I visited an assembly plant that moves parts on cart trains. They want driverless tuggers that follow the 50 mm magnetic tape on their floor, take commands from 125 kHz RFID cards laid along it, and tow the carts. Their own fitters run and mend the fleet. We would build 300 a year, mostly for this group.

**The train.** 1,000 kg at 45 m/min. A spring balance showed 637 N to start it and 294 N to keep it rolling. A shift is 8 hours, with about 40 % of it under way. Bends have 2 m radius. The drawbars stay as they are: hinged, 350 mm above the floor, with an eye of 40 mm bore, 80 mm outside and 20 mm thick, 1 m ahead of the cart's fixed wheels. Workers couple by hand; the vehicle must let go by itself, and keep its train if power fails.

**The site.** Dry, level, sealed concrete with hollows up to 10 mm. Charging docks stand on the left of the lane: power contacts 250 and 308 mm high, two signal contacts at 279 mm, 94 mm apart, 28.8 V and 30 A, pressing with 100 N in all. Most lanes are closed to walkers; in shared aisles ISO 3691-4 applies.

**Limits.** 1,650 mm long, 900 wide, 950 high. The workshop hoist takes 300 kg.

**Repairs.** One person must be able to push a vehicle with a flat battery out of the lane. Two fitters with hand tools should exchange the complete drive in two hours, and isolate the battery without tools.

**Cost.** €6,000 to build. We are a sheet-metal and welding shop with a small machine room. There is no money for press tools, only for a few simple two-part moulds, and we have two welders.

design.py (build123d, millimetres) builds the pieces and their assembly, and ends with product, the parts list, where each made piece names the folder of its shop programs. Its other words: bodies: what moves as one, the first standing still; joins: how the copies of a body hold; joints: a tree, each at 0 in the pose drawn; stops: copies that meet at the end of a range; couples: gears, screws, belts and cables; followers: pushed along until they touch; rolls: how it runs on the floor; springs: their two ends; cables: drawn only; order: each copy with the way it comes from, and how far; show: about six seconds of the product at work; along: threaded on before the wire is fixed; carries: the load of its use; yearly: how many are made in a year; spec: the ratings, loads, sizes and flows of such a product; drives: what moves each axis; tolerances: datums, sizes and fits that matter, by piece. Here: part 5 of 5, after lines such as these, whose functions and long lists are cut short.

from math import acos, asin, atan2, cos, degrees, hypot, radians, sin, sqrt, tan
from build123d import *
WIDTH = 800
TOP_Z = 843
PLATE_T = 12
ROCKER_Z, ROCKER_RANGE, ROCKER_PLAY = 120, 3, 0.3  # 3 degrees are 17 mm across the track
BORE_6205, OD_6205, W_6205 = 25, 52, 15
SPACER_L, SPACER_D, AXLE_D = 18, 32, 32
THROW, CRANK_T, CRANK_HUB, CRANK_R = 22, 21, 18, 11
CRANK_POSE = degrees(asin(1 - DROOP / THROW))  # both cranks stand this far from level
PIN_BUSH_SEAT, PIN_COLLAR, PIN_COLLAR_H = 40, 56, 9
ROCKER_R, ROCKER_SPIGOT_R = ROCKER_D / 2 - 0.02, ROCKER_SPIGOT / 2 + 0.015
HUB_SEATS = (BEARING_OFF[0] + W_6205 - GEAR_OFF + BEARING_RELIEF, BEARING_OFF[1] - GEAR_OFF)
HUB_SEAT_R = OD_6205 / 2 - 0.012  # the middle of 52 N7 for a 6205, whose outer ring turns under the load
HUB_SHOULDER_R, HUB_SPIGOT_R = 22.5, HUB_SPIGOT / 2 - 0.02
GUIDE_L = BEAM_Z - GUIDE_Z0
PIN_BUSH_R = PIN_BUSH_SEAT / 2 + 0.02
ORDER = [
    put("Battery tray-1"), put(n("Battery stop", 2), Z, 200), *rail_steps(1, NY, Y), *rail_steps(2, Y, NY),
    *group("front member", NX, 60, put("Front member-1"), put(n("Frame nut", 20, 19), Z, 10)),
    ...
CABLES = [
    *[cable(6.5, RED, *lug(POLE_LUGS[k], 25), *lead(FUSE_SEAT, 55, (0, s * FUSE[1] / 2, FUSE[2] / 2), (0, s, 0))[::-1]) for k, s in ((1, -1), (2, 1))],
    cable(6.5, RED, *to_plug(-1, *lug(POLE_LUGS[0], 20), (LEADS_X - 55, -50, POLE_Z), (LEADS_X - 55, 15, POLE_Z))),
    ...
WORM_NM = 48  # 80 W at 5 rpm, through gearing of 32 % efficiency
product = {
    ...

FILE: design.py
    "tolerances": {  # the press fits, and the lengths between the wheel bearings
        "Rocker pin": {"features": [{"at": [ROCKER_SPIGOT_R, 0, PLATE_T / 2], "size": "js6"}]},
        "Rocker hanger": {"features": [{"at": [0, 0, PLATE_T / 2], "size": "JS6"}]},
        "Axle spacer": {"datums": [[SPACER_D / 2 - 1.5, 0, 0]], "features": [{"at": [SPACER_D / 2 - 1.5, 0, SPACER_L], "place": 0.05}]},
        "Wheel hub": {"datums": [[HUB_SHOULDER_R + 1.5, 0, HUB_SEATS[1]]], "features": [
            {"at": [HUB_SHOULDER_R + 1.5, 0, HUB_SEATS[0]], "place": 0.1},
            *[{"at": [HUB_SEAT_R, 0, z], "size": "JS7"} for z in (HUB_SEATS[0] - W_6205 / 2, HUB_SEATS[1] + W_6205 / 2)]]},
        "Pin bush": {"features": [{"at": [PIN_BUSH_R, 0, -GUIDE_L / 2], "size": "js6"}]},
        "Pin guide": {"features": [{"at": [PIN_BUSH_SEAT / 2, 0, -GUIDE_L / 2], "size": "JS6"}]}},
    "cables": CABLES,
    "order": ORDER,
    "show": [
        {"move": {"hitch crank": -90 - CRANK_POSE}, "seconds": 0.8},
        {"light": True, "seconds": 0.6},
        {"move": {"hitch crank": 90 - CRANK_POSE}, "seconds": 0.9},
        {"move": {"roll": 750}, "seconds": 1.6},
        {"move": {"pivot": 60}, "seconds": 0.7},
        {"move": {"pivot": -60}, "seconds": 0.9},
        {"move": {"pivot": 0, "lift crank": CRANK_POSE + 90}, "seconds": 1},
        {"move": {"rocker": ROCKER_RANGE}, "seconds": 0.3},
        {"move": {"rocker": -ROCKER_RANGE}, "seconds": 0.4},
    ],
    "spec": {"size": [1484, WIDTH, TOP_Z], "grams": 230000, "volts": 24, "watts": 180, "run_hours": 8,
             "work": [{"drive": "lift crank", "by": "motor", "out": "suspension", "travel": 2 * THROW, "newtons": 1880, "rated": 1000 * WORM_NM},  # at the top: 1,700 of weight and springs, and a tenth for the drag of bushes and cables
                      {"drive": "hitch crank", "by": "motor", "out": "tow pin", "travel": 2 * THROW, "newtons": 400, "rated": 1000 * WORM_NM}]},
}
